I visited a builder of injection moulding machines that sells complete cells for pressing records. They need a floor-mounted six-axis industrial robot arm, with a hand, to take each record out of the open mould and set it down. They will take 3,000 a year. Their own customers will also hang other tools on it.

- **Payload:** 25 kg, anywhere in reach, its centre of mass up to 100 mm ahead of the tool flange and 50 mm off its axis. The hand counts on top.
- **Reach:** 1,831 mm, from the first axis to the wrist centre.
- **Hand:** holds records of 175 to 300 mm and up to 0.3 kg by either face, touching only between 95 and 150 mm diameter. It enters a 100 mm gap; the record's centre lies 200 mm inside the mould's edge.
- **Tie bars:** the wrist, held straight, must pass a 220 mm gap. No hose may hang beside the forearm or wrist.
- **Speed:** 180°/s on the first three axes, 360°/s on the last three, also when those move together.
- **Travel:** ±150° at the base, ±180° forearm roll, ±120° wrist bend, ±240° at the tool.
- **Repeatability:** 0.1 mm.
- **Mass:** at most 280 kg with the hand.
- **Floor plate:** four M16 bolts on a 290 mm square.
- **Tool flange:** existing tools need eight places at 45° on a 68 mm circle: six M5 threads and, opposite each other, two 5 mm pin holes. The middle must stay open for hoses, at least 45 mm.
- **Supply:** 200 V three-phase, 1 kW average, and air at 6 bar; nothing else is laid on.
- **Surroundings:** a warm hall with dust and oil mist, three shifts, IP54.
- **Safety:** all axes hold if power fails. If control is lost, the outstretched arm swinging at full speed must be stopped mechanically at the end of its base travel, and the stop must be renewable on site.

The designer's answer:

**Reach, and the load at full stretch**

I split the reach first. The shoulder stands 75 mm ahead of the first axis, the lower arm is 840 long, and the wrist centre lies 890 ahead of and 215 above the elbow. Stretched, that is 75 + 840 + √(890² + 215²) = 1,831 mm.

The shoulder (J2) is the hard axis. The payload alone asks 25 × 9.81 × 1.95 m = 478 N m. The arm and hand add about 860 N m, an estimate until the castings are weighed. A 12 N m servo through a 126.7:1 cycloidal reducer gives 12 × 126.7 × 0.85 = 1,292 N m continuously and 3,200 at peak. So lifting at full stretch is about 4% over the continuous rating, for the seconds that it lasts, and well within the peak. Holding still asks less, as the reducer's friction then helps the motor: (478 + 860) / 126.7 = 10.6 N m of its 12. A larger motor would give more room, but adds mass on the turret. The root-mean-square torque over the buyer's cycle must be worked out before release; if it passes 12 N m, the motor must grow.

At the elbow (J3) the payload takes about 270 N m of the reducer's 600, which leaves 330 for the weight of forearm and hand, to be confirmed on the scales. An 8 N m motor gives 8 × 106.7 × 0.85 = 725, more than the reducer's rating. At its peak the shoulder's torque alone puts 3,200 / 0.41 = 7.8 kN on one floor bolt, with the arm across a corner; an M16 of class 8.8 has a proof load of about 90.

Twelve M12 hold the J2 carrier to the turret by friction. At 68 kN each and a friction of 0.12 they carry 5,600 N m. The carrier's rim centres it, so one diamond pin only has to clock it.

**Keeping the middle open**

Cables must cross J1, and tool hoses must reach the flange without hanging outside. A motor on the J1 axis would block the way. I put it beside the axis, where its 32-tooth pinion drives a hollow centre gear of 136. That gear's lower rim turns the hollow reducer, 128:1 in all. At 210°/s the motor runs at 35 × 128 = 4,480 rpm, just inside its 4,500.

For the cables I weigh a loose loop in the base against a straight bundle on the axis. A loop needs guiding and the floor that the connector panel's leads already use. The bundle only twists: 170° over 248 mm between its grips is 685° per metre. That is close to what I expect screened pairs to bear, so their jackets are stripped there, and a life test must follow.

The forearm roll (J4) turns on a hollow spindle of 90 bore round a standing pipe of 56 bore. Its motor lies across the axis and drives a hypoid pair, 60:1 with the spur gears. The wrist cables wind in the ring between pipe and spindle. Putting the last two motors behind the elbow would need two concentric shafts in that same ring, so they sit in the forearm's belly instead. The tool hoses run in a 43 mm conduit from the valve deck through pipe, forearm and wrist to the flange.

**A wrist that passes the tie bars**

A fork would hold J5 on both sides. My drive needs 123 mm on one side of the axis, and the tilting housing 60 on the other. In a 220 gap that leaves 37 for a fork's second arm, its bearing and all clearance, which is too tight. A single beam makes it 123 + 60 = 183. Both drive shafts run into that beam. Their hypoid pinions are offset by 23 mm, and the J6 pinion passes under the J5 ring gear. J6 goes on through a bevel pair to the hollow flange.

With the load at the brief's limit, J5 carries 25 × 9.81 × 0.197 = 48 N m, plus about 8 for the hand and the tilting body. The motor gives 1.4 × 66.4 × 0.77 × 0.92 = 66. J4 sees the same 56 N m when the wrist is bent square, and a few more from the beam that hangs to one side, against 70. At J6 50 mm off axis is 12 N m, against 42.

J6 must also turn while J5 tilts. With both at 360°/s its motor needs 60 × (39.2 + 35.9) = 4,510 rpm of 5,000. Both at their own top speeds would exceed it, so the controller has to limit that case.

Repeatability rests on preloaded bearings and on gear mesh. Each hypoid pair is shimmed to its marked mounting distances, and a shim sits behind each bevel gear.

**The hand**

Fingers would need the rim and room around it. Suction works in the permitted band: six cups below and six above, on a 122 mm circle, touch from 103 to 141 mm. At half vacuum a bellows cup with a 15 mm mouth holds 177 mm² × 0.05 = 8.8 N, so six hold 53 N against a 3 N record. With no vacuum line on site, two ejectors on the elbow make it from the 6 bar air, one for each face. Over cups and sensor the hand is 87 mm high.

**Castings, gears and a stop that bends**

The large links are hollow and full of bosses. At 3,000 a year sand casting with cores suits them; a pressure die could not form the closed hollows. Base and turret are iron, as they carry everything and lie close to the first axis. Lower arm, elbow, forearm, wrist beam and tilting body are aluminium A356. Every seat needs machining stock and a direction from which a tool can reach it. The open forearm cover is die-cast in A380, and the elbow cover is moulded in ABS, both with draft.

Spur gears are hobbed in 16MnCr5, case-hardened and ground on their seats, so each rim needs run-out for the hob. Motors, reducers, hypoid sets, bearings and seals are bought.

For J1's stop, rubber would need about twice the travel at the same peak force, as its force builds up from nothing, and it would throw the arm back. A wear-steel dog on the turret meets a soft S355 blade on the base about 2° past each limit. I estimate that the blade bends at 33 kN, counting on the steel to harden as it yields; over 17° that absorbs 33,000 × 0.146 × 0.297 = 1,430 J, about what the outstretched arm carries, its motor's rotor not counted. Four screws release the blade for replacement.

**Going together, and coming apart**

The centre gear goes into the turret, and table and reducer close it. The turret then drops onto the base and is bolted from inside. The lower arm arrives with both reducers and is bolted from the motor side, then the elbow. The forearm is held through the J4 spindle by nine M6×100. The wrist is built and shimmed on a bench. The harness is tied with J1 at mid-range, then the covers close; valves and hand come last. The connector panel can be drawn out on an installed robot, because its leads lie in bows.

**Against the brief**

Two changes that this list calls for are not yet in the model: it still has the 43 mm conduit, and the J1 stop sized for 1,430 J.

- **Payload:** met for holding, by the estimated weights: at full stretch it takes 10.6 N m of the J2 motor's 12. Lifting there is about 4% over the continuous rating, which the peak torque covers for seconds; repeated lifting stays open until the cycle's root-mean-square torque is known.
- **Reach:** met, 1,831 mm.
- **Hand:** met for size, 87 mm high, with 284 mm from adapter to record centre. Grip on real records is to be tested.
- **Tie bars:** met for the wrist, 183 mm. The tool hoses run inside from the elbow to the flange; the conduit lies in an open trough at the wrist. The air supply loops outside at the elbow, about 50 mm past the forearm's root; the buyer must say whether that clears.
- **Speed:** met by motor speed alone: 210, 210, 265, 420, 420 and 720°/s singly, and 360°/s with J5 and J6 together. Lifting the full load outstretched at 180°/s asks 12.4 N m at 3,800 rpm, 4.9 kW, of J2's 2.5 kW motor: its torque curve must show that, or a larger one is needed.
- **Travel:** met, ±170°, ±200°, ±140° and ±270°. Cable life is to be tested.
- **Repeatability:** to be tested.
- **Mass:** 254 kg by estimate, against 280; to be settled by weighing, with the stronger stop fitted.
- **Floor plate and tool flange:** met for both bolt patterns. The passage is 52 mm in the flange and 50 in the ring behind it, but hoses inside the 43 mm conduit have less than the 45 asked: missed while that is fitted. It must become one of 45 mm inside, which the ring's 50 just lets through; its clamp and holder, its way along the trough and its bend at J5's limits have to be worked out with it and tried. Both pin holes are free for a tool that brings pins, and reamed to a sliding fit: the hand's own pin would block one if it sat in the flange, so it is pressed into the adapter and leaves with the hand.
- **Supply:** the motors are 200 V types and the ejectors run from the 6 bar. The cabinet with amplifier and stop circuit is still to be designed, so the 1 kW average is to be tested.
- **IP54:** to be tested. The lower arm's cable slots stay open, as it holds only cable. For the warm hall and three shifts, motor heating and the life of reducers, gears and bearings are still to be calculated.
- **Holding without power:** every motor has a brake; to be tested.
- **Runaway stop:** to be tested with the drive cut by the stop circuit, and missed if the drive pushes on: at the motor's peak, about 3,200 N m as at J2, it would add 3,200 × 0.297 = 950 J, which the blade has no room for. Before release the blade, its screws, the dog and both castings must be made to take 1,430 + 950 = 2,380 J, plus the energy of J1's rotor, still to be added. So strong a blade jolts the arm harder when the drive is cut, and lower arm, elbow and reducers must be checked for that.

The weak spots are wear and fitting. The harness bends tighter than usual over J2, J3 and J4, so it is renewed at overhaul. The conduit bends tightly at J5's limits and is a wearing part. The wrist wheels overhang their shaft bearings by 77 mm, which is why those shafts are 25 thick. The 150 and 156 mm seats must be gauged one by one.

design.py (build123d, millimetres) builds the pieces and their assembly, and ends with product, the parts list, where each made piece names the folder of its shop programs. Its other words: bodies: what moves as one, the first standing still; joins: how the copies of a body hold; joints: a tree, each at 0 in the pose drawn; couples: gears, screws, belts and cables; order: each copy with the way it comes from, and how far; show: about six seconds of the product at work; stands: false if it is held, hung or bolted down; mounted: what a wall, door or bench holds; yearly: how many are made in a year; spec: the ratings, loads, sizes and flows of such a product; drives: what moves each axis; tools: tool points with their payload; harnesses: wires and cables with their ends, holds and runs, cut to length. Part 1 of 5:

FILE: design.py
"""Six-axis handling robot with a hollow wrist: 25 kg payload, 1831 mm reach."""
import math
from collections import defaultdict, namedtuple
from contextlib import contextmanager
from functools import cache

from build123d import *


# ---------------------------------------------------------------- axes
# Each link has its own frame: x forward, y to the robot's left, z up, the origin on its joint.
SHOULDER_OUT, SHOULDER_UP = 75, 425
LOWER_ARM = 840
ELBOW_UP = 215
FOREARM = 890
FLANGE_OUT = 90
BASE_HEADING = -90
POSE = {"J1": -69, "J2": -10.5, "J3": 39.8, "J4": 74, "J5": -58, "J6": 33}
RANGE = {"J1": (-170, 170), "J2": (-100, 160), "J3": (-220, 90), "J4": (-200, 200), "J5": (-140, 140), "J6": (-270, 270)}
LOBE_DROOP = 37  # the J4 motor lies across the forearm's axis, so far below level
J4_ZERO = -90  # at J4 = 0 the wrist beam lies on the right, and J5 is parallel to J2 and J3

BASE = Rot(0, 0, BASE_HEADING)
TURRET = BASE * Rot(0, 0, POSE["J1"])
ARM = TURRET * Pos(SHOULDER_OUT, 0, SHOULDER_UP) * Rot(0, POSE["J2"], 0)
ELBOW = ARM * Pos(0, 0, LOWER_ARM) * Rot(0, POSE["J3"], 0)
FORE = ELBOW * Pos(0, 0, ELBOW_UP) * Rot(J4_ZERO + POSE["J4"], 0, 0)
WRIST = FORE * Pos(FOREARM, 0, 0) * Rot(0, 0, POSE["J5"])
TOOL = WRIST * Rot(POSE["J6"], 0, 0)
LOBE = Pos(0, 0, ELBOW_UP) * Rot(-LOBE_DROOP, 0, 0)  # within the elbow

# ---------------------------------------------------------------- standard sizes
PITCH = {3: 0.5, 4: 0.7, 5: 0.8, 6: 1, 8: 1.25, 10: 1.5, 12: 1.75}
CLEAR = {3: 3.4, 4: 4.5, 5: 5.5, 6: 6.6, 8: 9, 10: 11, 12: 13.5, 16: 18}
CAP_HEAD = {3: (5.5, 2.5), 4: (7, 3), 5: (8.5, 4), 6: (10, 5), 8: (13, 6), 10: (16, 8), 12: (18, 10)}  # ISO 4762, grade 12.9: across, key
LEAD = 0.5  # lead-in chamfer
PILOT_PLAY, WIDE_PILOT_PLAY = 0.04, 0.1  # between a spigot and its seat, on the diameter
GRIP, LIGHT_GRIP = 0.02, 0.01  # interference of a pressed pin or bearing ring; of a small ring, whose play more would close
SLIDE = 0.02  # play of a pin or bearing ring that is pushed in by hand
NIP = 0.2  # a clamped bearing stands so far proud of its seat, more than its width's tolerance, so that the screws load the ring
BACKLASH = 0.08  # off each tooth's thickness, in modules
SHIM, SHEET, PLATE, THICK_PLATE = 0.46, 2.28, 4.76, 6.35  # stock thicknesses
GROUND_SHIM, SHIM_RING = 1, 0.5  # mean thicknesses: of the shims that are ground to a gauged size, and of the DIN 988 rings that are picked for one
GASKET, GASKET_SET = 0.5, 0.4  # rubber sheet, free and squeezed
CORD, GROOVE_W, GROOVE_H = 2, 2.65, 1.6  # O-rings

# ---------------------------------------------------------------- features
ADD, CUT, KEEP = Mode.ADD, Mode.SUBTRACT, Mode.INTERSECT
CENTRE = [(0, 0)]
Holes = namedtuple("Holes", "kind face spots d depth lead cored", defaults=(0, False))


def facing_x(x, way=1, y=0, z=0):
    """A face across x; its own x and y run along y and z (y turned round if it looks back)."""
    return Plane((x, y, z), x_dir=(0, way, 0), z_dir=(way, 0, 0))


def facing_y(y, way=1, x=0, z=0):
    """A face across y; its own x and y run along x and z (x turned round if it looks left)."""
    return Plane((x, y, z), x_dir=(-way, 0, 0), z_dir=(0, way, 0))


def facing_z(z, way=1, x=0, y=0):
    """A level face; its own x and y run along x and y (y turned round if it looks down)."""
    return Plane((x, y, z), x_dir=(1, 0, 0), z_dir=(0, 0, way))


def polar(r, angle):
    return r * math.cos(math.radians(angle)), r * math.sin(math.radians(angle))


def ring_of(count, circle, first=0):
    return [polar(circle / 2, first + 360 * k / count) for k in range(count)]


def both_sides(spots):
    return [(side * x, y) for x, y in spots for side in (1, -1)]


def from_behind(spots):
    return [(-x, y) for x, y in spots]


def whole(half):
    """An outline from its half on +x."""
    return half + from_behind(half)[::-1]


def octagon(flats):
    return ring_of(8, flats / math.cos(math.pi / 8), 22.5)


def clipped_square(side, corner):
    a, b = side / 2, side / 2 - corner
    return [(a, b), (b, a), (-b, a), (-a, b), (-a, -b), (-b, -a), (b, -a), (a, -b)]


def oblong(x0, x1, y0, y1):
    return [(x0, y0), (x1, y0), (x1, y1), (x0, y1)]


def anticlockwise(points):
    area = sum(a[0] * b[1] - b[0] * a[1] for a, b in zip(points, [*points[1:], points[0]]))
    return list(points) if area > 0 else list(points)[::-1]


def outline(face, points, radius=0):
    with BuildSketch(face) as sketch:
        Polygon(*anticlockwise(points), align=None)
        if radius:
            fillet(sketch.vertices(), radius)
    return sketch.sketch


def prism(face, points, height, radius=0, taper=0, mode=ADD):
    extrude(outline(face, points, radius), height, taper=taper, mode=mode)


def pad(face, points, height, radius, edge, mode=ADD):
    """A prism with round corners whose far edge is rounded too."""
    with BuildPart() as block:
        prism(face, points, height, radius)
        fillet(block.faces().sort_by(Axis(face.origin, face.z_dir * height))[-1].edges(), edge)
    add(block.part, mode=mode)


def rods(face, spots, d, z0, z1, mode=ADD):
    with Locations(face.offset((z0 + z1) / 2)), Locations(*spots):
        Cylinder(d / 2, abs(z1 - z0), mode=mode)


def lead_ins(profile, size):
    """The profile with a chamfer on each square outside corner that has room for one."""
    points, out = [Vector(p) for p in anticlockwise(profile)], []
    for before, corner, after in zip([points[-1], *points], points, [*points[1:], points[0]]):
        come, go = corner - before, after - corner
        square = come.normalized().cross(go.normalized()).Z > 0.9999
        if size and square and corner.X > 3 and min(come.length, go.length) > 2.5 * size:
            out += [corner - come.normalized() * size, corner + go.normalized() * size]
        else:
            out.append(corner)
    return [(p.X, p.Y) for p in out]


def spun(profile, face=Plane.XY, spots=CENTRE, lead=0, blend=0, mode=ADD):
    """Revolves a profile of (diameter, height) about the face's normal at each spot."""
    with BuildPart() as solid:
        with BuildSketch(Plane.XZ) as half:
            Polygon(*lead_ins([(d / 2, z) for d, z in profile], lead), align=None)
            if blend:
                fillet([v for v in half.vertices() if v.X > 0], blend)
        revolve(axis=Axis.Z)
    with Locations(face), Locations(*spots):
        add(solid.part, mode=mode)


def turned(profile):
    spun(profile, lead=LEAD)


def tube(inner, outer, z0, z1):
    return [(inner, z0), (outer, z0), (outer, z1), (inner, z1)]


def seat(face, d, depth, spots=CENTRE, lead=LEAD, cored=True):
    return Holes("seat", face, spots, d, depth, lead, cored)


def drilled(face, spots, d, depth):
    return Holes("drill", face, spots, d, depth)


def reamed(face, spots, d, depth):
    return Holes("ream", face, spots, d, depth)


def sunk(face, spots, d, depth):
    return Holes("counterbore", face, spots, d, depth)


def tapped(face, spots, d, depth):
    return Holes("tap", face, spots, d, depth)


def machine(holes, stock=0):
    """Cuts the holes. A raw casting (with stock) gets only its cored seats, smaller by the stock."""
    for h in holes:
        if stock:
            if h.cored:
                rods(h.face, h.spots, h.d - 2 * stock, stock + 3, stock - h.depth, CUT)
            continue
        mouth = [(0, 0), (h.d + 2 * h.lead, 0), (h.d, -h.lead)] if h.lead else [(0, 0), (h.d, 0)]
        floor = [(h.d, -h.depth), (0, -h.depth)]
        if h.kind == "tap":
            core, end = h.d - PITCH[h.d], -h.depth - 2 * PITCH[h.d]
            floor = [(h.d, -h.depth), (core, -h.depth), (core, end), (0, end)]
        spun(mouth + floor, h.face, h.spots, mode=CUT)


def section(x, half, top, bottom, top_r, bottom_r):
    """A link's section across x: upright sides, and round corners above and below."""
    with BuildSketch(facing_x(x)) as sketch:
        Polygon(*oblong(-half, half, bottom, top), align=None)
        fillet(sketch.vertices().group_by(Axis.Y)[-1], top_r)
        fillet(sketch.vertices().group_by(Axis.Y)[0], bottom_r)
    return sketch.sketch


def lofted(rows, mode=ADD):
    loft([section(*row) for row in rows], ruled=True, mode=mode)


def tooth_gap(module, count):
    """The gap that follows the tooth on +x; involute flanks of 20 degrees."""
    pitch_r, pressure = module * count / 2, math.radians(20)
    base_r, root_r, tip_r = pitch_r * math.cos(pressure), pitch_r - 1.25 * module, pitch_r + module

    def half_tooth(r):
        roll = math.acos(min(base_r / r, 1))
        return math.degrees((math.pi / 2 - BACKLASH) / count + math.tan(pressure) - pressure - math.tan(roll) + roll)

    near, far = ([polar(r, start + side * half_tooth(r)) for r in (root_r, pitch_r, tip_r)] for start, side in ((0, 1), (360 / count, -1)))
    with BuildSketch() as gap:
        with BuildLine():
            ThreePointArc(*near)
            Polyline(near[2], polar(tip_r + 0.6, 180 / count), far[2])
            ThreePointArc(*far[::-1])
            Line(far[0], near[0])
        make_face()
    return gap.sketch


def teeth(module, count, z0, z1):
    """Cuts the tooth gaps into a blank between two heights."""
    gap = tooth_gap(module, count)
    with BuildSketch(facing_z(z0)) as gaps:
        with PolarLocations(0, count):
            add(gap)
    extrude(gaps.sketch, z1 - z0, dir=(0, 0, 1), mode=CUT)


def strip(face, path, thickness, width, radius):
    """Bent sheet: its middle line follows the path, with this inside radius at each bend."""
    with BuildSketch(face) as sketch:
        with BuildLine():
            FilletPolyline(*path, radius=radius + thickness / 2)
        trace(line_width=thickness)
    extrude(sketch.sketch, width, dir=face.z_dir)


# ---------------------------------------------------------------- sizes of the bought drives
# Cycloidal reducers; z = 0 is the carrier's mounting face and the rest lies below
Reducer = namedtuple("Reducer", "flange nose carrier bore pins pin_circle throw module sun planet case_circle case_count case_screw pad_circle pad_screw inner_circle dowel_circle dowel longer", defaults=(0, 0, 0, 0))
J1_REDUCER = Reducer(236, 205, 188, 70, 52, 190, 1.3, 1.5, 57, 33, 220, 12, 8, 150, 10)
J2_REDUCER = Reducer(232, 180, 156, 24, 40, 160, 1.4, 1, 18, 57, 214, 16, 8, 124, 12, 84, 140, 10, longer=24)
J3_REDUCER = Reducer(190, 150, 128, 24, 40, 132, 1.2, 1, 18, 48, 177, 16, 6, 106, 10, 66, 116, 6)
NOSE_AT, FLANGE_AT, FLANGE_END, CASE_END = -16, -48, -62, -76
# Twelve screws hold the J2 carrier to 5600 N m by friction, and J3's to 3300; each is centred by its rim and clocked by one diamond pin
PADS, PAD_SPREAD, DOWEL_SPREAD = (60, 180, 300), 21, 33  # degrees: the carrier's pads, and from a pad's middle to its outer screws and to the pin
DOWEL_IN = 10

# Servo motors; z = 0 is the flange's face, the shaft points down
Motor = namedtuple("Motor", "side corner flange pilot pilot_h circle screw shaft shoulder reach key draw length")
BIG_MOTOR = Motor(130, 14, 14, 110, 5, 145, 8, 19, 6, 28, 6, 5, 202)
ELBOW_MOTOR = BIG_MOTOR._replace(length=162)
SMALL_MOTOR = Motor(60, 4.5, 7, 50, 2.5, 70, 5, 9, 3, 18.5, 3, 4, 85)
WRIST_MOTOR = SMALL_MOTOR._replace(shaft=14, reach=25, key=5, draw=5)  # the stout shaft, for an overhung pinion

# Across the shoulder and the elbow, which are built alike
MOTOR_Y, PLATE_Y, HEADS_Y, CARRIER_Y, CHEEK_Y = -34, -46, -61, -76, -114
ARM_SEAT_Y = CARRIER_Y + FLANGE_END
PLATE_D, PLATE_PILOT = 182, 156
PLATE_SCREWS = ring_of(8, 168, 22.5)
SEAL_WALL, SEAL_WIDTH = 10, 10  # of the reducers' lip seals
PIPE_D, PIPE_STOCK, PIPE_WALL = 60, 60.3, 2
PIPE_SEAL = (PIPE_D, 75, 8)
PIPE_PILOT = PIPE_D + WIDE_PILOT_PLAY  # the J1 pipe is centred beside each seal: in the turret above, in the reducer's carrier below
TIE_SCREWS = [(0, -8), (0, 8)]
STOP_D, STOP_SUNK = 30, 8  # a bumper's bush, and how deep it sits in its casting
STOP_PIN, STOP_GRIP = (20, 60), 0.03


def pad_screws(reducer):
    outer = [polar(reducer.pad_circle / 2, middle + side * PAD_SPREAD) for middle in PADS for side in (-1, 0, 1)]
    return outer + [polar(reducer.inner_circle / 2, middle) for middle in PADS if reducer.inner_circle]


def pad_dowel(reducer):
    return polar(reducer.dowel_circle / 2, PADS[0] + DOWEL_SPREAD)


def stop_holes(face):
    return [seat(face, STOP_D + PILOT_PLAY, STOP_SUNK, cored=False), tapped(face.offset(-STOP_SUNK), CENTRE, 10, 20)]


def pin_hole(face, pin, depth):
    return reamed(face, CENTRE, pin[0] - STOP_GRIP, depth)


def stop_lug(face, spot):
    spun([(0, -6), (30, -6), (26, 20), (0, 20)], face, [spot], blend=2)


def case_screws(reducer):
    return ring_of(reducer.case_count, reducer.case_circle, 180 / reducer.case_count)


def motor_screws(motor, turn=0):
    return ring_of(4, motor.circle, 45 + turn)


def cheek_holes(reducer, x, z):
    """A reducer's seats on the right of a cheek, the motor plate's on its left."""
    right, left = facing_y(CHEEK_Y, -1, x, z), facing_y(PLATE_Y, 1, x, z)
    heads = facing_y(HEADS_Y, 1, x, z)
    return [
        seat(right, reducer.nose + 2 * SEAL_WALL, 11),
        seat(right.offset(-11), reducer.nose + 4, 14, lead=0),
        seat(right.offset(-25), reducer.carrier + PILOT_PLAY, CARRIER_Y - CHEEK_Y - 25),
        seat(left, PLATE_PILOT, PLATE_Y - HEADS_Y),
        seat(facing_y(CARRIER_Y, -1, x, z), 40, HEADS_Y - CARRIER_Y + 4, lead=0, cored=False),
        drilled(heads, pad_screws(reducer), CLEAR[reducer.pad_screw], HEADS_Y - CARRIER_Y),
        reamed(facing_y(CARRIER_Y, -1, x, z), from_behind([pad_dowel(reducer)]), reducer.dowel + SLIDE, DOWEL_IN + 0.5),
        tapped(left, PLATE_SCREWS, 6, 13),
    ]


# ---------------------------------------------------------------- base
FOOT, FOOT_H, FOOT_HOLES = 343, 22, 290
BASE_H, BASE_ROOM = 164, 104
TABLE_SEAT = 196  # the J1 carrier's face
PANEL_X, PANEL_Z = -196, 64
PANEL_SCREWS = [(x, y) for x in (-97, 0, 97) for y in (-47, 47)]
PANEL = facing_x(PANEL_X, -1, z=PANEL_Z)
BASE_CEILING = facing_z(BASE_ROOM, -1)
BASE_TIE = Plane((-108, 0, 58), x_dir=(*polar(1, 70), 0), z_dir=(0, 0, -1))
AXIS_TIE = Plane((56, 0, 36), x_dir=(-1, 0, 0), z_dir=(0, 0, -1))  # carries the angle that holds the harness on the J1 axis
BOARD_SEAT = facing_z(BASE_ROOM - 8, -1, 0, -66)
EARTH_BOSS = facing_z(BOARD_SEAT.origin.Z, -1, -66, -34)
BOARD_W, BOARD_H, BOARD_T = 84, 46, 1.6
BOARD_SCREWS = both_sides([(37.5, 18.5), (37.5, -18.5)])
FLOOR_BOLTS = ring_of(4, FOOT_HOLES * math.sqrt(2), 45)  # M16
BASE_COVER_D, BASE_COVER_SEAT, BASE_COVER_SCREWS = 318, facing_z(6, -1), ring_of(6, 307, 30)
# J1's stop: a dog on the turret meets a soft blade on the base 2 degrees past each limit. The blade bends at about 33 kN, takes the 1400 J of the
# outstretched arm at full speed in 17 degrees, and is then unscrewed and replaced
J1_STOP_OUT, J1_STOP_T, BLADE_LEDGE = 138, 15.88, 24
BLADE_SEAT, BLADE_SCREWS = facing_x(J1_STOP_OUT), both_sides([(42, 41), (42, 65)])
DOG_SEAT, DOG_SCREWS, DOG_PAD_HALF = facing_x(-J1_STOP_OUT, -1), both_sides([(12, 219), (12, 242)]), 25
STOP_BLADE = [(60, BLADE_LEDGE + 1), (60, 81), (22, 81), (13, 160), (9, 178), (9, 198)]
STOP_DOG = [(10, 176), (10, 202), (24, 210), (24, 254)]
DRAIN_FROM, DRAIN_Z = 94, 111  # under the reducer, so that new grease passes through it
J1_DRAIN = facing_y(152, 1, 0, DRAIN_Z)
DRAIN_PASSAGE = [drilled(J1_DRAIN, CENTRE, 6.5, J1_DRAIN.origin.Y - DRAIN_FROM + 6), drilled(facing_z(118), [(0, DRAIN_FROM)], 5.5, 118 - DRAIN_Z)]
BASE_HOLES = [
    seat(facing_z(0, -1), BASE_COVER_D + 1, 6, lead=0),
    tapped(BASE_COVER_SEAT, BASE_COVER_SCREWS, 4, 9),
    seat(facing_z(BASE_H), 240, BASE_H - TABLE_SEAT - FLANGE_END),
    seat(facing_z(TABLE_SEAT + FLANGE_END), J1_REDUCER.nose + PILOT_PLAY, 16),
    seat(facing_z(118), PIPE_SEAL[1], 9),
    seat(facing_z(109), 62, 9, lead=0),
    seat(facing_z(FOOT_H), 34, 2, FLOOR_BOLTS, lead=0, cored=False),
    drilled(facing_z(FOOT_H - 2), FLOOR_BOLTS, CLEAR[16], FOOT_H - 2),
    drilled(facing_z(TABLE_SEAT + FLANGE_END), case_screws(J1_REDUCER), CLEAR[8], 30),
    sunk(BASE_CEILING, case_screws(J1_REDUCER), 16, 1),
    sunk(J1_DRAIN.offset(4), CENTRE, 14, 4),
    tapped(J1_DRAIN, CENTRE, 8, 11),
    *DRAIN_PASSAGE,
    tapped(BLADE_SEAT, BLADE_SCREWS, 12, 22),
    *(tapped(face, TIE_SCREWS, 5, 10) for face in (BASE_TIE, AXIS_TIE)),
    tapped(EARTH_BOSS, CENTRE, 5, 11),
    tapped(BOARD_SEAT, BOARD_SCREWS, 3, 8),
    tapped(PANEL, PANEL_SCREWS, 5, 11),
]


def make_base(stock=0):
    with BuildPart() as base:
        spun([(0, 1), (322, 1), (304, BASE_H + stock), (0, BASE_H + stock)])
        with BuildPart(mode=ADD) as box:
            prism(facing_z(1), oblong(PANEL_X - 30, -90, -110, 110), 129, taper=2)
            fillet(box.edges().filter_by(Axis.X).group_by(Axis.Z)[-1], 12)
        prism(facing_x(PANEL_X - stock, -1), oblong(-150, 150, 0, 150), 40, mode=CUT)
        prism(facing_z(-stock), oblong(-FOOT / 2, FOOT / 2, -FOOT / 2, FOOT / 2), FOOT_H + stock, 26)
        prism(facing_z(-stock), oblong(PANEL_X - stock, -160, -110, 110), 1 + stock)
        spun([(0, -20), (296, -20), (286, BASE_ROOM), (0, BASE_ROOM)], blend=8, mode=CUT)
        prism(facing_z(12), [(116, -70), (J1_STOP_OUT - 1, -70), (150, -35), (150, 35), (J1_STOP_OUT - 1, 70), (116, 70)], BASE_ROOM - 10)
        prism(BLADE_SEAT.offset(stock), oblong(-90, 90, BLADE_LEDGE, BASE_H + 10), 40, mode=CUT)
        prism(PANEL.offset(10), oblong(-88, 88, -40, 38), -110, 10, mode=CUT)
        for face in (BASE_TIE, AXIS_TIE):
            root = face.origin.Z - BASE_ROOM - 4
            spun([(0, stock), (30, stock), (36, root), (0, root)], face)
        spun([(0, stock), (7, stock), (10, -10), (0, -10)], BOARD_SEAT, BOARD_SCREWS)
        spun([(0, stock), (13, stock), (16, -10), (0, -10)], EARTH_BOSS)
        machine(BASE_HOLES, stock)
    return base.part


# ---------------------------------------------------------------- turret
TURRET_D, TURRET_FLOOR, TURRET_DECK, PIPE_SEAT = 268, 200, 254, 264
CHEEK_R = 108
J1_MODULE, J1_PINION, J1_WHEEL = 1.5, 32, 136
J1_MOTOR_BEARING, J1_MOTOR_TURN, J1_MOTOR_UP, J1_TOWER = 138, 60, 300, 134
J1_MOTOR_AT = polar(J1_MODULE * (J1_PINION + J1_WHEEL) / 2, J1_MOTOR_BEARING)
J1_MOTOR = Plane((*J1_MOTOR_AT, J1_MOTOR_UP), x_dir=(*polar(1, J1_MOTOR_TURN), 0), z_dir=(0, 0, 1))
TABLE_PILOT = 220
TABLE_SCREWS = ring_of(12, 250, J1_MOTOR_BEARING)[1:]  # the pinion takes the twelfth place
J1_PIPE_SCREWS = ring_of(4, 92, 45)
J1_PLUGS = [(78, 26), (-78, -26)]  # grease plugs in the deck
TURRET_BOWL = [(0, 190), (250, 190), (372, 241), (420, 285), (440, 330), (440, 560), (0, 560)]
TURRET_WALL = 12
TURRET_RIM = [(PLATE_Y - 2, 494), (-24, 435), (0, 385), (28, 333), (62, 290), (110, 256)]  # y, z of the front wall's edge
TOP_EYE = facing_z(536, 1, 112, -66)
ZERO_MARK = Plane(Pos(SHOULDER_OUT, -76, SHOULDER_UP) * Rot(0, -28, 0) * Pos(0, 0, CHEEK_R - 6))
J2_PLUG = facing_z(536, 1, 80, -57.5)
TURRET_TIES = [Plane((18, -124, 240), x_dir=(0, -1, 0), z_dir=(0, 0, 1)), Plane((22, 72, TURRET_DECK + 4), x_dir=(0, 1, 0), z_dir=(0, 0, 1))]
STOP_CIRCLE, STOP_ANGLES = 164, (-119, 173)  # lugs that the bumper meets past J2's limits, from upright
WALL_HOLES = [tapped(Plane(at, z_dir=(*polar(1, heading), 0)), CENTRE, 6, 14) for at, heading in (((183.5, -18, 398), 0), ((180.5, 10, 345), 13))]  # for the user's equipment
END_FLOAT = 0.3  # of the centre gear, whose bearings' outer rings slide in their seats
TURRET_HOLES = [
    seat(facing_z(TURRET_FLOOR, -1), TABLE_PILOT, 14),
    seat(facing_z(TURRET_FLOOR + 14, -1), 213, 29, lead=0),
    seat(facing_z(243, -1), 95 + SLIDE, 10 + END_FLOAT),
    seat(facing_z(253, -1), 86, 1, lead=0),
    tapped(facing_z(TURRET_FLOOR, -1), [(x, -y) for x, y in TABLE_SCREWS], 8, 17),
    seat(facing_z(254, -1), PIPE_SEAL[1], PIPE_SEAL[2]),
    seat(facing_z(262, -1), PIPE_PILOT, 10, lead=0),
    tapped(facing_z(PIPE_SEAT), J1_PIPE_SCREWS, 4, 7),
    seat(J1_MOTOR, BIG_MOTOR.pilot + PILOT_PLAY, 7),
    tapped(J1_MOTOR, motor_screws(BIG_MOTOR), 8, 14),
    tapped(facing_z(TURRET_DECK), J1_PLUGS, 8, 11),
    tapped(TOP_EYE, CENTRE, 10, 21),
    tapped(DOG_SEAT, DOG_SCREWS, 12, 22),
    tapped(J2_PLUG, CENTRE, 8, 10),
    drilled(J2_PLUG, CENTRE, 6, 34),
    *WALL_HOLES,
    *(tapped(face, TIE_SCREWS, 5, 9) for face in TURRET_TIES),
    *cheek_holes(J2_REDUCER, SHOULDER_OUT, SHOULDER_UP),
]


def turret_plan(z, front, right):
    """The front wall seen from above: it curls round to the left."""
    with BuildSketch(facing_z(z)) as sketch:
        Polygon(*oblong(-200, front, right, front - 56), align=None)
        fillet(sketch.vertices().group_by(Axis.Y)[-1].sort_by(Axis.X)[-1], front - 30)
    return sketch.sketch


def make_turret(stock=0):
    front = SHOULDER_OUT + CHEEK_R
    back = Vector(SHOULDER_OUT, SHOULDER_UP) + polar(CHEEK_R, 158)
    with BuildPart() as turret:
        # Cheek and front wall
        with BuildSketch(facing_y(CHEEK_Y + 2, -1)):
            with BuildLine():
                ThreePointArc((front, SHOULDER_UP), (SHOULDER_OUT, SHOULDER_UP + CHEEK_R), back)
                Polyline(back, (-88, 345), (-88, TURRET_FLOOR + 3), (front, TURRET_FLOOR + 3), (front, SHOULDER_UP))
            make_face()
        extrude(amount=250, dir=(0, 1, 0))
        fillet(turret.faces().sort_by(Axis.Y)[0].edges().sort_by(Axis.Z)[1:], 5)
        spun(TURRET_BOWL, blend=40, mode=KEEP)
        extrude(turret_plan(TURRET_FLOOR, front + 1, -150), 400, mode=KEEP)
        with BuildPart(mode=CUT):
            extrude(turret_plan(TURRET_DECK - 2, front - TURRET_WALL, PLATE_Y - 2), 320)
            spun([(max(d - 2 * TURRET_WALL, 0), z + 8) for d, z in TURRET_BOWL], blend=30, mode=KEEP)
            with BuildPart(mode=CUT):
                prism(facing_y(0, -1, SHOULDER_OUT, SHOULDER_UP), oblong(0, 130, 0, 130), 60)
                rods(facing_y(0, -1, SHOULDER_OUT, SHOULDER_UP), CENTRE, 2 * (CHEEK_R - TURRET_WALL) + 1, 0, 60, CUT)
        with BuildSketch(facing_x(-200)):
            with BuildLine():
                Spline(*TURRET_RIM)
                Polyline(TURRET_RIM[-1], (220, 256), (220, 560), (PLATE_Y - 2, 560), TURRET_RIM[0])
            make_face()
        extrude(amount=400, dir=(1, 0, 0), mode=CUT)
        rods(facing_y(0, 1, SHOULDER_OUT, SHOULDER_UP), CENTRE, 208, CHEEK_Y - stock, CHEEK_Y + 10)
        rods(facing_y(0, 1, SHOULDER_OUT, SHOULDER_UP), CENTRE, PLATE_D + 2, PLATE_Y - 10, PLATE_Y + stock)
        # Gear case, with the J1 motor's tower
        spun([(0, TURRET_FLOOR - stock), (TURRET_D + stock / 4, TURRET_FLOOR - stock), (TURRET_D - 2, TURRET_DECK - 22), (TURRET_D - 36, TURRET_DECK), (0, TURRET_DECK)])
        pad(J1_MOTOR.offset(stock), clipped_square(J1_TOWER, 14), -92 - stock, 6, 5)
        prism(DOG_SEAT.offset(stock), oblong(-DOG_PAD_HALF, DOG_PAD_HALF, TURRET_FLOOR + 3, TURRET_DECK), -28 - stock, 4)
        spun([(0, 9), (102, 9), (100, -52), (62, -64), (60, -83), (0, -83)], J1_MOTOR, blend=3, mode=CUT)
        # Pocket under the shoulder, and the harness's window
        pad(facing_y(PLATE_Y + 6, -1), [(-70, TURRET_DECK + 1), (118, TURRET_DECK + 1), (160, 300), (160, 350), (120, 322), (30, 322), (-24, 380), (-46, 380), (-70, 336)], 60, 9, 6, CUT)
        prism(facing_y(-90, -1), oblong(-14, 42, TURRET_DECK - 4, 308), 40, 14, mode=CUT)
        rods(Plane.XY, CENTRE, 106, TURRET_DECK - 4, PIPE_SEAT)
        for face in TURRET_TIES:
            prism(face, oblong(-8, 7, -16, 16), -14, 4)
        prism(TURRET_TIES[0], oblong(-9, 12, -22, 22), 20, mode=CUT)
        # Pads for the lifting eye and the grease plug, and for the zero mark; stop lugs
        prism(TOP_EYE.offset(stock), [(-44, -2), (-14, -15), (15, -15), (15, 16), (-44, 16)], -26 - stock, 6)
        pad(ZERO_MARK, oblong(-22, 22, -20, 20), 15, 8, 4)
        for angle in STOP_ANGLES:
            stop_lug(facing_y(CHEEK_Y + 2, -1, SHOULDER_OUT, SHOULDER_UP), polar(STOP_CIRCLE, 90 - angle))
        machine(TURRET_HOLES, stock)
    return turret.part


# ---------------------------------------------------------------- lower arm
ARM_HUBS = (121, 100)  # radii at J2 and J3
ARM_FRONT = [(62, 185), (32, 315), (16, 440), (17, 560), (38, 680)]  # x, z between the hubs
ARM_BACK = [(-150, 200), (-168, 340), (-174, 480), (-164, 610), (-138, 730)]
ARM_LEAVES = {"front": (20, -27), "back": (172, 158)}  # where each edge leaves the two hubs, in degrees
ARM_CROWN = [(0, 12), (4, 5.5), (11, 2), (22, 0.5)]  # depth below each face, and how far the outline stands back there
ARM_INNER_Y, ARM_OUTER_Y, ARM_WALL = -140, -208, 10
ARM_WINDOWS = [(-52, 235), (-68, 600)]  # where the harness enters and leaves
ARM_COVER_Y = ARM_OUTER_Y - 3
ARM_COVER_SCREWS = both_sides([(40, 50), (40, -50)])
ARM_PADS = [((-136, 305), (-136, 360)), ((-141, 520), (-141, 575))]  # equipment faces
BUMPER_AT = polar(STOP_CIRCLE, 92)
J2_STOP = facing_y(ARM_SEAT_Y, 1, *BUMPER_AT)
J3_STOP_CIRCLE = 122
J3_PIN_AT = polar(J3_STOP_CIRCLE, 180 - sum(RANGE["J3"]) / 2)  # the elbow's bumper meets this pin 9 degrees past each of J3's limits
J3_PIN, J3_PIN_IN = facing_y(ARM_INNER_Y, 1, J3_PIN_AT[0], LOWER_ARM + J3_PIN_AT[1]), 40
J3_PIN_HOLE = pin_hole(J3_PIN, STOP_PIN, J3_PIN_IN)
ARM_PAD_PLUG = facing_y(ARM_INNER_Y, 1, -52, 147)
ARM_TIES = [Plane((x, ARM_COVER_Y, z), x_dir=(0, 0, way), z_dir=(0, -1, 0)) for x, z, way in ((-10, 60, -1), (-10, LOWER_ARM - 60, 1))]
ARM_GATE = facing_z(-ARM_HUBS[0] - 0.3, -1, 0, (ARM_INNER_Y + ARM_OUTER_Y) / 2)  # the flat where the gate is dressed off
ARM_PLUGS = [(50, -20), (40, LOWER_ARM + 20)]
ARM_EARTH = facing_y(ARM_COVER_Y, -1, 28, 104)


def hub_holes(reducer, z):
    face = facing_y(ARM_SEAT_Y, 1, 0, z)
    return [seat(face, reducer.nose + PILOT_PLAY, 16 + reducer.longer), tapped(face, case_screws(reducer), reducer.case_screw, 2.25 * reducer.case_screw + 1)]


ARM_HOLES = [
    *hub_holes(J2_REDUCER, 0),
    *hub_holes(J3_REDUCER, LOWER_ARM),
    *stop_holes(J2_STOP),
    J3_PIN_HOLE,
    sunk(ARM_PAD_PLUG.offset(3), CENTRE, 16, 3),
    tapped(ARM_PAD_PLUG, CENTRE, 8, ARM_WALL),
    tapped(facing_y(ARM_INNER_Y + 6), from_behind([spot for pair in ARM_PADS for spot in pair]), 8, 11),
    tapped(facing_y(ARM_COVER_Y, -1), [(x + u, z + v) for x, z in ARM_WINDOWS for u, v in ARM_COVER_SCREWS], 5, 13),
    tapped(facing_y(ARM_COVER_Y, -1), ARM_PLUGS, 8, 15),
    *(tapped(face, TIE_SCREWS, 5, 9) for face in ARM_TIES),
    tapped(ARM_EARTH, CENTRE, 5, 11),
]


def arm_outline(y, inset):
    """Two hubs, joined by a hollow front and a bowed back."""
    low, high = (r - inset for r in ARM_HUBS)
    with BuildSketch(facing_y(y, -1)) as sketch:
        with BuildLine():
            edges = []
            for (start, end), points, side in ((ARM_LEAVES["front"], ARM_FRONT, 1), (ARM_LEAVES["back"], ARM_BACK, -1)):
                through = [polar(low, start), *((x - side * inset, z) for x, z in points), Vector(0, LOWER_ARM) + polar(high, end)]
                edges.append(Spline(*through, tangents=[polar(1, angle + side * 90) for angle in (start, end)]))
            ThreePointArc(edges[0] @ 0, (0, -low), edges[1] @ 0)
            ThreePointArc(edges[0] @ 1, (0, LOWER_ARM + high), edges[1] @ 1)
        make_face()
    return sketch.sketch


def arm_outlines(wall):
    inner = [arm_outline(ARM_INNER_Y - wall - depth * (1 - wall / 34), wall + back) for depth, back in ARM_CROWN]
    outer = [arm_outline(ARM_OUTER_Y + wall + depth * (1 - wall / 34), wall + back) for depth, back in ARM_CROWN]
    return [*inner, arm_outline((ARM_INNER_Y + ARM_OUTER_Y) / 2, wall), *outer[::-1]]


def make_lower_arm(stock=0):
    inner, outer = facing_y(ARM_INNER_Y, -1), facing_y(ARM_OUTER_Y, -1)
    thickness, proud = ARM_INNER_Y - ARM_OUTER_Y, ARM_INNER_Y - ARM_SEAT_Y - stock
    with BuildPart() as arm:
        loft(arm_outlines(0))
        with BuildPart(mode=CUT):
            loft(arm_outlines(ARM_WALL))
            rods(inner, CENTRE, 2 * ARM_HUBS[0] - 4, 0, thickness, CUT)
            rods(inner, [(0, LOWER_ARM)], 2 * ARM_HUBS[1] - 4, 0, thickness, CUT)
        for reducer, z in ((J2_REDUCER, 0), (J3_REDUCER, LOWER_ARM)):
            rods(inner, [(0, z)], reducer.flange + 2, proud, 10)
            spun([(0, -20), (reducer.nose - 8, -20), (reducer.nose - 12, thickness - 12), (0, thickness - 12)], inner, [(0, z)], blend=8, mode=CUT)
        prism(facing_y(ARM_GATE.origin.Y), oblong(-16, 16, ARM_GATE.origin.Z - 2, -100), 14, taper=2)
        prism(ARM_GATE.offset(stock), oblong(-30, 30, -30, 30), 10, mode=CUT)
        rods(inner, [BUMPER_AT], 54, proud, 4)
        spun([(0, -1.5), (54, -1.5), (80, 1), (0, 1)], inner, [BUMPER_AT])  # the seat blends into the face
        spun([(0, 0), (48, 0), (44, 14), (26, 32), (0, 32)], inner, [BUMPER_AT])
        rods(J3_PIN, CENTRE, 42, -4, 4 - thickness)
        pad(inner.offset(2), [(-36, 160), (-64, 166), (-68, 136), (-40, 128)], -5, 9, 2)  # round the plug
        for low, high in ARM_PADS:
            prism(inner.offset(5), oblong(low[0] - 13, low[0] + 13, low[1] - 14, high[1] + 14), -11 - stock, 10, 3)
        for x, z in ARM_WINDOWS:
            prism(outer.offset(-4), oblong(x - 50, x + 50, z - 62, z + 62), 7 + stock, 10)
            prism(outer.offset(-15), oblong(x - 30, x + 30, z - 52, z + 52), 30, 20, mode=CUT)
        rods(outer, [(face.origin.X, face.origin.Z) for face in ARM_TIES], 34, -4, 3 + stock)
        rods(outer, ARM_PLUGS, 34, -4, 3)
        rods(ARM_EARTH, CENTRE, 18, -7, stock)
        machine(ARM_HOLES, stock)
    return arm.part


# ---------------------------------------------------------------- elbow housing
BARREL_REAR, BARREL_FRONT, BARREL_D = 118, 262, 232
J4_BEARING = (120, 150, 16)  # crossed rollers; like those of J5 and J6 it is a close sliding fit, and both rings are clamped
J4_BEARING_X, J4_GEAR_X = 230, 195
J4_RING_SCREWS = ring_of(8, 162, 22.5)
REAR_COVER_SCREWS = ring_of(8, 204, 22.5)
LOBE_FACE, LOBE_FLOOR = 116, 95
LOBE_OUTLINE = [(121, -68), (222, -68), (276, 0), (264, 74), (240, 90), (174, 106), (121, 48)]
LOBE_SCOOP = [(229, 0), (231, 80), (280, 84), (280, 0)]  # between the cone and the lobe's flange
J4_PINION_AT = (J4_GEAR_X - 8.1, 30)  # hypoid pinion: along the forearm, and its offset
SMALL_PINION, J4_WHEEL = 22, 83  # module 1
J4_MOTOR_AT = tuple(a + b for a, b in zip(J4_PINION_AT, polar((SMALL_PINION + J4_WHEEL) / 2, 246)))
J4_PLATE_SCREWS = [(134, 30), (182, 86.5), (240, 52), (214, -38), (133.5, -54.5)]
J4_PLATE_DOWELS = [(232, -6), (152, -56)]
CARTRIDGE_D, CARTRIDGE_SCREWS = 42, ring_of(4, 52)[:3]
ELBOW_COVER_EARS = [(140, -75), (204, -75), (142, 82)]
NECK_OUTLINE = [(30, -80), (150, -40), (230, 36), (244, 110), (236, 190), (119, 190), (119, 104), (30, 86)]
NECK_LEFT = 41
NECK_HOLES = [(-156, 4), (-150, 56)]  # they hold the casting down on the mill, and drain its pocket
GUARD_SEAT = Plane((190, 0, -2), x_dir=(0, -1, 0), z_dir=(76, 0, -80))
GUARD_SCREWS, CLAMP_ARM_SCREWS = [(x, y) for x in (-26, 14) for y in (6, 36)], [(8, -22), (8, -42)]
VALVE_SEAT = facing_x(BARREL_REAR, -1, 0, 70)
VALVE_SCREWS = [(-2, 0), (-28, 0)]
ELBOW_GATE = facing_z(-95.3, -1, 0, -80)  # the flat where the gate is dressed off
J3_PLUG, J4_DRAIN = facing_x(-92, -1, -96), facing_y(-115, -1, 160, ELBOW_UP)
J3_STOP = facing_y(CHEEK_Y, -1, J3_STOP_CIRCLE)
J4_PLUG = Plane(LOBE * Rot(4, 0, 0) * Pos(217, 0, 104.5) * Rot(0, 24, 0))


def lobe_face(out, x=0, v=0):
    """A face across the lobe, so far out from the J4 axis."""
    return Plane(LOBE * facing_y(out, 1, x, v).location)


def on_j4(x, way=1):
    return facing_x(x, way, 0, ELBOW_UP)


ELBOW_HOLES = [
    *cheek_holes(J3_REDUCER, 0, 0),
    seat(on_j4(BARREL_FRONT), 145, 10),
    seat(on_j4(BARREL_FRONT - 10), 139, 14, lead=0),
    seat(on_j4(BARREL_REAR, -1), 184, 12),
    seat(on_j4(J4_BEARING_X - 8, -1), 176, 8 + NIP, lead=0),
    seat(on_j4(J4_BEARING_X + NIP, -1), J4_BEARING[1] + SLIDE, J4_BEARING[2] - NIP, lead=0),
    tapped(on_j4(J4_BEARING_X + NIP, -1), J4_RING_SCREWS, 5, 11),
    tapped(on_j4(BARREL_REAR, -1), REAR_COVER_SCREWS, 6, 15),
    seat(lobe_face(LOBE_FACE, *J4_PINION_AT), 92, LOBE_FACE - LOBE_FLOOR, lead=0),
    seat(lobe_face(LOBE_FACE, *J4_MOTOR_AT), 30, 22, lead=0, cored=False),
    seat(lobe_face(LOBE_FLOOR, *J4_PINION_AT), CARTRIDGE_D, 24, cored=False),
    *(tapped(lobe_face(LOBE_FLOOR, *J4_PINION_AT), [spot], 5, 13) for spot in CARTRIDGE_SCREWS),
    reamed(lobe_face(LOBE_FACE), from_behind(J4_PLATE_DOWELS), 5 - GRIP, 7),
    tapped(lobe_face(LOBE_FACE), from_behind(J4_PLATE_SCREWS), 5, 11),
    tapped(lobe_face(LOBE_FACE), from_behind(ELBOW_COVER_EARS), 4, 11),
    tapped(GUARD_SEAT, GUARD_SCREWS + CLAMP_ARM_SCREWS, 6, 12),
    drilled(facing_y(NECK_LEFT), NECK_HOLES, 5, 16),
    tapped(VALVE_SEAT, VALVE_SCREWS, 8, 16),
    sunk(J4_PLUG.offset(1), CENTRE, 14, 4),
    tapped(J4_PLUG.offset(-3), CENTRE, 8, 14),
    *(sunk(face.offset(4), CENTRE, 14, 4) for face in (J3_PLUG, J4_DRAIN)),
    tapped(J3_PLUG, CENTRE, 8, 16),
    tapped(J4_DRAIN, CENTRE, 8, 11),
    drilled(J4_DRAIN, CENTRE, 6, 26),
    *stop_holes(J3_STOP),
]

def make_elbow_housing(stock=0):
    with BuildPart() as elbow:
        # Barrel, with the equipment face on top
        spun([(0, BARREL_REAR - stock), (BARREL_D, BARREL_REAR - stock), (238, 176), (234, 188), (172, 256), (166, BARREL_FRONT), (0, BARREL_FRONT)], on_j4(0))
        with BuildPart(mode=ADD) as top:
            loft([outline(on_j4(x), [(-wide - 16, 50), (wide + 16, 50), (wide, high), (-wide, high)], 8) for x, wide, high in ((BARREL_REAR + 1, 36, 123), (186, 36, 125), (254, 16, 86))], ruled=True)
        # Lobe for the J4 drive, and the boss with the zero mark
        root = [(min(x, 238), v) for x, v in LOBE_OUTLINE[:3]] + [(237, 66), (232, 80), (172, 110), LOBE_OUTLINE[-1]]
        with BuildPart(mode=ADD):
            loft([outline(lobe_face(out), from_behind(points), 7) for out, points in ((10, root), (LOBE_FACE - 8, LOBE_OUTLINE), (LOBE_FACE + stock, LOBE_OUTLINE))], ruled=True)
            prism(Plane(LOBE).offset(54), LOBE_SCOOP, 70, 4, mode=CUT)
        rods(lobe_face(0), from_behind(ELBOW_COVER_EARS), 18, 70, LOBE_FACE + stock)
        prism(lobe_face(LOBE_FACE + stock), oblong(-300, -100, -100, 100), 20, mode=CUT)
        rods(on_j4(BARREL_FRONT), CENTRE, 161.6, 0, 20, CUT)
        rods(on_j4(BARREL_FRONT), CENTRE, 160, -2, stock)
        pad(on_j4(236), oblong(81, 97, -8, 10), 34, 4, 2)
        # Neck and J3 boss
        with BuildPart(mode=ADD) as neck:
            prism(facing_y(NECK_LEFT, -1), NECK_OUTLINE, NECK_LEFT - CHEEK_Y - 8, 14)
            fillet(neck.edges().filter_by(Axis.Y, reverse=True), 7)
            prism(facing_y(PLATE_Y - 3), from_behind(oblong(0, 119, -100, 140)), 100, mode=CUT)
        spun([(0, CHEEK_Y - stock), (184, CHEEK_Y - stock), (190, CHEEK_Y + 8), (190, PLATE_Y - 8), (184, PLATE_Y + stock), (0, PLATE_Y + stock)], facing_y(0))
        pad(facing_y(CHEEK_Y - 10), from_behind([(132, -30), (146, -26), (217, 42), (227, 96), (132, 88)]), NECK_LEFT - CHEEK_Y - 2, 7, 5, CUT)
        spun([(0, stock), (46, stock), (48, -14), (28, -36), (0, -36)], J3_STOP)
        prism(ELBOW_GATE.offset(stock), oblong(-14, 14, 0, 22), -12)
        prism(VALVE_SEAT.offset(stock), oblong(-40, 10, -12, 12), -26 - stock, 6)
        prism(facing_x(110), oblong(-40, 28, -18, 52), 30, 12, mode=CUT)  # windows for the cables
        rods(facing_y(0, 1, 190, 56), CENTRE, 40, 20, NECK_LEFT + 1, CUT)
        # Oil bath
        spun([(0, 100), (180, 100), (180, 140), (182, 150), (178, J4_BEARING_X - 6), (0, J4_BEARING_X - 6)], on_j4(0), mode=CUT)
        machine(ELBOW_HOLES, stock)
    return elbow.part


# The black cover's faces, each by three corners (along the forearm, out along the lobe, across it)
COVER_END, COVER_WALL = 233, 2.5
NOTCH, NOTCH_SIDE = Plane((249, LOBE_FACE, -34), x_dir=(-54, 0, -68), z_dir=(68, 0, -54)), 22  # for the cables and their seal
COVER_FACETS = [
    ((121, 116, -68), (222, 116, -68), (203, 233, -57)),
    ((222, 116, -68), (276, 116, 0), (203, 233, -57)),
    ((276, 116, 0), (264, 116, 74), (226, 233, 10)),
    ((268, 116, 78), (174, 116, 106), (176, 150, 102)),
    ((174, 116, 106), (121, 116, 48), (126, 233, 40)),
    ((121, 116, 48), (121, 116, -68), (126, 233, 0)),
    ((240, 176, 76), (177, 148, 102), (126, 233, 28)),
    ((0, COVER_END, 0), (1, COVER_END, 0), (0, COVER_END, 1)),
]


def elbow_cover_body(inset, past=0):
    middle = Vector(180, 160, 0)
    with BuildPart() as body:
        prism(facing_y(LOBE_FACE - 20), oblong(-400, 0, -200, 200), 200)
        for a, b, c in ([Vector(p) for p in facet] for facet in COVER_FACETS):
            out = (b - a).cross(c - a).normalized()
            out = out if out.dot(a - middle) > 0 else -out
            split(bisect_by=Plane(a - out * inset, z_dir=out), keep=Keep.BOTTOM)
        fillet([e for e in body.edges() if e.center().Y > LOBE_FACE - 19], 6 - inset)
        split(bisect_by=facing_y(LOBE_FACE - past))
    return body.part


def make_elbow_cover(hollow=True):
    rim = facing_y(LOBE_FACE)
    with BuildPart() as cover:
        add(elbow_cover_body(0))
        rods(rim, from_behind(ELBOW_COVER_EARS), 17, 0, 3)
        rods(rim, from_behind(ELBOW_COVER_EARS), CLEAR[4], 0, 3, CUT)
        if hollow:
            add(elbow_cover_body(COVER_WALL, 1), mode=CUT)
        prism(NOTCH.offset(2), [(-NOTCH_SIDE / 2, -1), (NOTCH_SIDE / 2, -1), (NOTCH_SIDE / 2 - 1, NOTCH_SIDE), (1 - NOTCH_SIDE / 2, NOTCH_SIDE)], -12, mode=CUT)
    return cover.part


# ---------------------------------------------------------------- forearm
FOREARM_ROOT, FOREARM_END = 284, 670
WRAP_FROM, WRAP_TO = 360, 594
# x, half width, top, bottom, corner radii above and below
FOREARM_ROWS = [(FOREARM_ROOT, 68, 66, -76, 62, 62), (300, 68, 66, -82, 62, 60), (WRAP_FROM, 68, 65, -124, 62, 38), (WRAP_TO, 68, 52, -124, 62, 38), (FOREARM_END, 56, 48, -123, 50, 16)]
FOREARM_ROOM = [(312, 61, 59, -82, 55, 50), (WRAP_FROM + 2, 63, 59, -119, 57, 31), (562, 63, 48, -119, 57, 31)]
TUNNEL_ROWS = [(392, 62, 57, -28, 56, 10), (560, 62, 48, -28, 56, 10), (596, 58, 44, -28, 52, 18), (FOREARM_END + 5, 37, 40, -28, 34, 24)]
BULKHEAD_X, DECK_Z = 360, -33
# The J4 pipe's front bearing lies between a circlip and a lip seal, which shuts the motor room off from the conduit's tunnel
PIPE_BEARING, PIPE_BEARING_X, PIPE_BEARING_GRIP = (PIPE_D, 78, 10), BULKHEAD_X + 5, 0.03  # as tight as its C3 play allows; above 60 C the circlip holds it
PIPE_SEAL_X = PIPE_BEARING_X + PIPE_BEARING[2]
CLIP_T, CLIP_GROOVE_D, CLIP_GROOVE_W = 2.5, 81, 2.65  # DIN 472
BELLY_FROM, BELLY_TO, BELLY_Z = 372, 580, -92  # the cover's place
BELLY_SCREWS = [(x, y) for x in (382, 571) for y in (-42, 42)]
WRIST_PLATE_X, WRIST_PLATE_T, GEAR_ROOM_X = 560, 9.53, 589
PLATE_PAD_HALF, PLATE_PAD_TOP = 50, -37
WRIST_MOTORS = both_sides([(31, -72)])  # J5, J6
WRIST_MODULE, WRIST_PINION, WRIST_WHEEL, HYPOID_OFFSET = 0.8, 17, 47, 23
WRIST_SHAFT_Z = WRIST_MOTORS[0][1] - math.sqrt((WRIST_MODULE * (WRIST_PINION + WRIST_WHEEL) / 2) ** 2 - (WRIST_MOTORS[0][0] - HYPOID_OFFSET) ** 2)
WRIST_SHAFTS = both_sides([(HYPOID_OFFSET, WRIST_SHAFT_Z)])
WRIST_PLATE_SCREWS = [(0, -82), *both_sides([(35, -53)])]  # close beside the pinions' holes, where the tooth force lifts the plate
WRIST_PLATE_DOWELS = both_sides([(22, -41)])
PINION_HOLE = 27
GEAR_ROOM = [(27, -34), (46, -56), (46, -102), (35, -118)]
WRIST_BOLTS = {8: both_sides([(45, -35)]), 6: both_sides([(48.5, -112.5)])}
WRIST_DOWELS = both_sides([(49, -48)])
FOREARM_TIE = Plane((395, 0, -46), x_dir=(-1, 0, 0), z_dir=(0, 0, -1))
WRIST_DRAIN = facing_y(-58, -1, 646, -66)
WRIST_DRAIN_HOLES = [sunk(WRIST_DRAIN.offset(4), CENTRE, 14, 4), tapped(WRIST_DRAIN, CENTRE, 8, 13)]
SPINDLE_SCREWS = ring_of(12, 107, 15)
FOREARM_BOLTS = [spot for k, spot in enumerate(SPINDLE_SCREWS) if k % 4]
SPINDLE_BORE, SPINDLE_PILOT = 90, 95
FOREARM_HOLES = [
    seat(facing_x(FOREARM_ROOT, -1), SPINDLE_PILOT, 5),
    seat(facing_x(FOREARM_ROOT + 5, -1), SPINDLE_BORE, 27, lead=0),
    tapped(facing_x(FOREARM_ROOT, -1), from_behind(FOREARM_BOLTS), 6, 20),
    seat(facing_x(BULKHEAD_X, -1), PIPE_BEARING[1] - PIPE_BEARING_GRIP, PIPE_SEAL_X - BULKHEAD_X, lead=0),
    seat(facing_x(PIPE_SEAL_X, -1), *PIPE_SEAL[1:], lead=0),
    seat(facing_x(GEAR_ROOM_X), PINION_HOLE, GEAR_ROOM_X - WRIST_PLATE_X, WRIST_MOTORS, 0, False)._replace(kind="counterbore"),
    drilled(facing_x(GEAR_ROOM_X), WRIST_PLATE_SCREWS, CLEAR[5], GEAR_ROOM_X - WRIST_PLATE_X),
    reamed(facing_x(GEAR_ROOM_X), WRIST_PLATE_DOWELS, 5 - GRIP, GEAR_ROOM_X - WRIST_PLATE_X),
    *(tapped(facing_x(FOREARM_END), spots, d, 2.25 * d + 1) for d, spots in WRIST_BOLTS.items()),
    reamed(facing_x(FOREARM_END), WRIST_DOWELS, 6 - GRIP, 10),
    tapped(facing_z(BELLY_Z, -1), BELLY_SCREWS, 5, 11),
    tapped(FOREARM_TIE, TIE_SCREWS, 5, 9),
    *WRIST_DRAIN_HOLES,
    *(tapped(facing_y(side * 70, side, 323, -50), CENTRE, 6, 15) for side in (1, -1)),
    *(tapped(facing_y(side * 62, side, 636, -84), CENTRE, 6, 8) for side in (1, -1)),
    *(tapped(Plane((633, side * 39, -22), z_dir=(-0.2, -0.6 * side, 0.8)), CENTRE, 8, 10) for side in (1, -1)),  # in the trough
]


def make_forearm(stock=0):
    rows = [(FOREARM_ROOT - stock, *FOREARM_ROWS[0][1:]), *FOREARM_ROWS, (FOREARM_END + stock, *FOREARM_ROWS[-1][1:])] if stock else FOREARM_ROWS
    with BuildPart() as forearm:
        lofted(rows)
        # Equipment faces
        pad(facing_z(56), oblong(FOREARM_ROOT + 2, 334, -6, 20), 17, 12, 4)
        for side in (1, -1):
            prism(facing_y(side * 70, -1), oblong(298, 338, -64, -22), side * 24, 7)
            prism(facing_y(side * 62, -1), oblong(612, 656, -98, -54), side * 12, 7)
        # Cable room at the root, motor room under the deck, and the conduit's tunnel above it
        with BuildPart(mode=CUT):
            lofted(FOREARM_ROOM)
            prism(facing_x(BULKHEAD_X), oblong(-80, 80, DECK_Z, 80), 220, mode=CUT)
            prism(facing_x(BULKHEAD_X), [(-46, -25), (-17, -46), (17, -46), (46, -25)], TUNNEL_ROWS[0][0] - BULKHEAD_X, mode=CUT)
            prism(facing_x(BULKHEAD_X), oblong(-17, 17, -46, -30), 41, mode=CUT)
            prism(facing_x(BELLY_FROM - 6), oblong(-80, 80, -130, BELLY_Z + 5), 12, mode=CUT)  # sill for the cover's gasket
            for side in (1, -1):
                prism(facing_z(-130), oblong(BELLY_FROM, 391, side * 33, side * 80), 56, 8, mode=CUT)
        prism(facing_x(WRIST_PLATE_X - stock), oblong(-PLATE_PAD_HALF, PLATE_PAD_HALF, -100, PLATE_PAD_TOP), 4 + stock)
        lofted(TUNNEL_ROWS, CUT)
        spun([(0, -1), (68, -1), (68, 28), (56, 41), (0, 41)], facing_x(BULKHEAD_X), mode=CUT)  # a ramp leads the conduit from the pipe onto the tunnel's floor
        prism(facing_x(GEAR_ROOM_X), whole(GEAR_ROOM), 100, 5, mode=CUT)
        # The hood ends, and the tunnel goes on as a trough
        with BuildSketch(facing_y(100, -1)):
            with BuildLine():
                Spline((608, 70), (600, 36), (600, 4), (612, -15), (636, -22), tangents=((-0.3, -1), (1, 0)))
                Polyline((636, -22), (700, -22), (700, 70), (608, 70))
            make_face()
        extrude(amount=200, dir=(0, -1, 0), mode=CUT)
        prism(facing_z(BELLY_Z - stock), oblong(BELLY_FROM, BELLY_TO, -80, 80), -50, mode=CUT)
        machine(FOREARM_HOLES, stock)
        if not stock:
            rods(facing_x(PIPE_BEARING_X), CENTRE, CLIP_GROOVE_D, -CLIP_GROOVE_W, 0, CUT)
    return forearm.part


DIE_DRAFT, BELLY_WALL, BELLY_FLANGE = 2, 3, 4
BELLY_JOINT = BELLY_Z - GASKET_SET


def make_forearm_cover():
    joint, middle = facing_z(BELLY_JOINT, -1), (BELLY_FROM + BELLY_TO) / 2
    _, half, top, bottom, top_r, bottom_r = FOREARM_ROWS[2]
    with BuildPart() as cover:
        for wall, mode in ((0, ADD), (BELLY_WALL, CUT)):
            with BuildPart(mode=mode):
                lofted([(x, half - wall, top - wall, bottom + wall, top_r - wall, bottom_r - wall) for x in (BELLY_FROM, BELLY_TO)])
                prism(joint, oblong(BELLY_FROM + 0.5 + wall, BELLY_TO - 0.5 - wall, 1 - half, half - 1), 40, taper=DIE_DRAFT, mode=KEEP)
                for x, y in BELLY_SCREWS if wall else []:
                    prism(facing_z(-130, 1, x, y), oblong(math.copysign(9, middle - x), math.copysign(20, x - middle), -9, 9), 60, 8, DIE_DRAFT, CUT)
        spun([(0, -1), (11.6, -1), (9.6, BELLY_JOINT - BELLY_FLANGE - bottom), (0, BELLY_JOINT - BELLY_FLANGE - bottom)], facing_z(bottom), BELLY_SCREWS, mode=CUT)
        rods(joint, BELLY_SCREWS, CLEAR[5], 0, BELLY_FLANGE, CUT)
    return cover.part


WRAP_CLOTH, WRAP_SEAM = 1.5, 0.5


def make_wrap():
    with BuildPart() as wrap:
        for grow, mode in ((WRAP_CLOTH, ADD), (0, CUT)):
            lofted([(x, half + grow, top + grow, bottom - grow, top_r + grow, bottom_r + grow) for x, half, top, bottom, top_r, bottom_r in FOREARM_ROWS[2:4]], mode)
        prism(facing_z(-100), oblong(WRAP_FROM, WRAP_TO, -WRAP_SEAM / 2, WRAP_SEAM / 2), -40, mode=CUT)  # the seam
    return wrap.part


# ---------------------------------------------------------------- wrist beam
BEAM_FLANGE = 14
BEAM_TOP, BEAM_BOTTOM, BEAM_HEAD = -61, -113, 137
BEAM_ROWS = [(FOREARM_END + 6, 54, -44, -122, 10, 15), (730, 53, -50, -122, 14, 15), (780, 57, -57, -122, 16, 15), (816, 62, -62, -121, 16, 12), (858, 68, -63, -112, 12, 8)]
J5_BEARING = (100, 116, 8)  # crossed rollers
J5_BEARING_Z = -78
J5_RING_T, J5_RING_SCREWS = 3.04, ring_of(12, 122.5, 15)
J5_COVER_SCREWS = [*(polar(69, 22.5 + 45 * k) for k in range(-3, 3)), (-60, 41), (-70.5, 0), (-60, -41)]  # the last three stand clear of the pinions
TONGUE_W, TONGUE_END = 14.3, 79  # recess for the cover's tongue
Taper = namedtuple("Taper", "bore outside width cone cup")  # tapered roller bearings, ISO 355
PINION_BEARING, WRIST_BEARING = Taper(15, 35, 11.75, 11, 10), Taper(20, 42, 15, 15, 12)  # of the hypoid pinions: J4's, and those of J5 and J6
PINION_SHOULDER_X, CUP_BACK = 816, WRIST_BEARING.width - WRIST_BEARING.cup
PINION_CUP_X = PINION_SHOULDER_X - CUP_BACK
BEARING_CLAMP_SCREWS = [*both_sides([(40, -76)]), (0, -79), (0, -111.5)]
BEAM_HOLES = [
    seat(facing_z(BEAM_TOP, 1, FOREARM), 135, 7),
    seat(facing_z(BEAM_BOTTOM, -1, FOREARM), 130, J5_BEARING_Z + NIP - BEAM_BOTTOM),
    seat(facing_z(J5_BEARING_Z + NIP, -1, FOREARM), J5_BEARING[1] + SLIDE, J5_BEARING[2] - NIP),
    seat(facing_z(J5_BEARING_Z + 8, -1, FOREARM), 111, 7, lead=0),
    tapped(facing_z(J5_BEARING_Z + NIP, -1, FOREARM), J5_RING_SCREWS, 3, 6),
    tapped(facing_z(BEAM_BOTTOM, -1, FOREARM), J5_COVER_SCREWS, 4, 9),
    reamed(facing_x(FOREARM_END, -1), WRIST_SHAFTS, WRIST_BEARING.outside + SLIDE, PINION_CUP_X - FOREARM_END)._replace(lead=LEAD),
    sunk(facing_x(PINION_CUP_X, -1), WRIST_SHAFTS, 38, CUP_BACK + 1.5),
    sunk(facing_x(PINION_SHOULDER_X, -1), WRIST_SHAFTS, 28, 22),
    *(drilled(facing_x(FOREARM_END, -1), spots, CLEAR[d], BEAM_FLANGE) for d, spots in WRIST_BOLTS.items()),
    reamed(facing_x(FOREARM_END, -1), WRIST_DOWELS, 6.02, 9),
    tapped(facing_x(FOREARM_END, -1), BEARING_CLAMP_SCREWS, 5, 15),
]
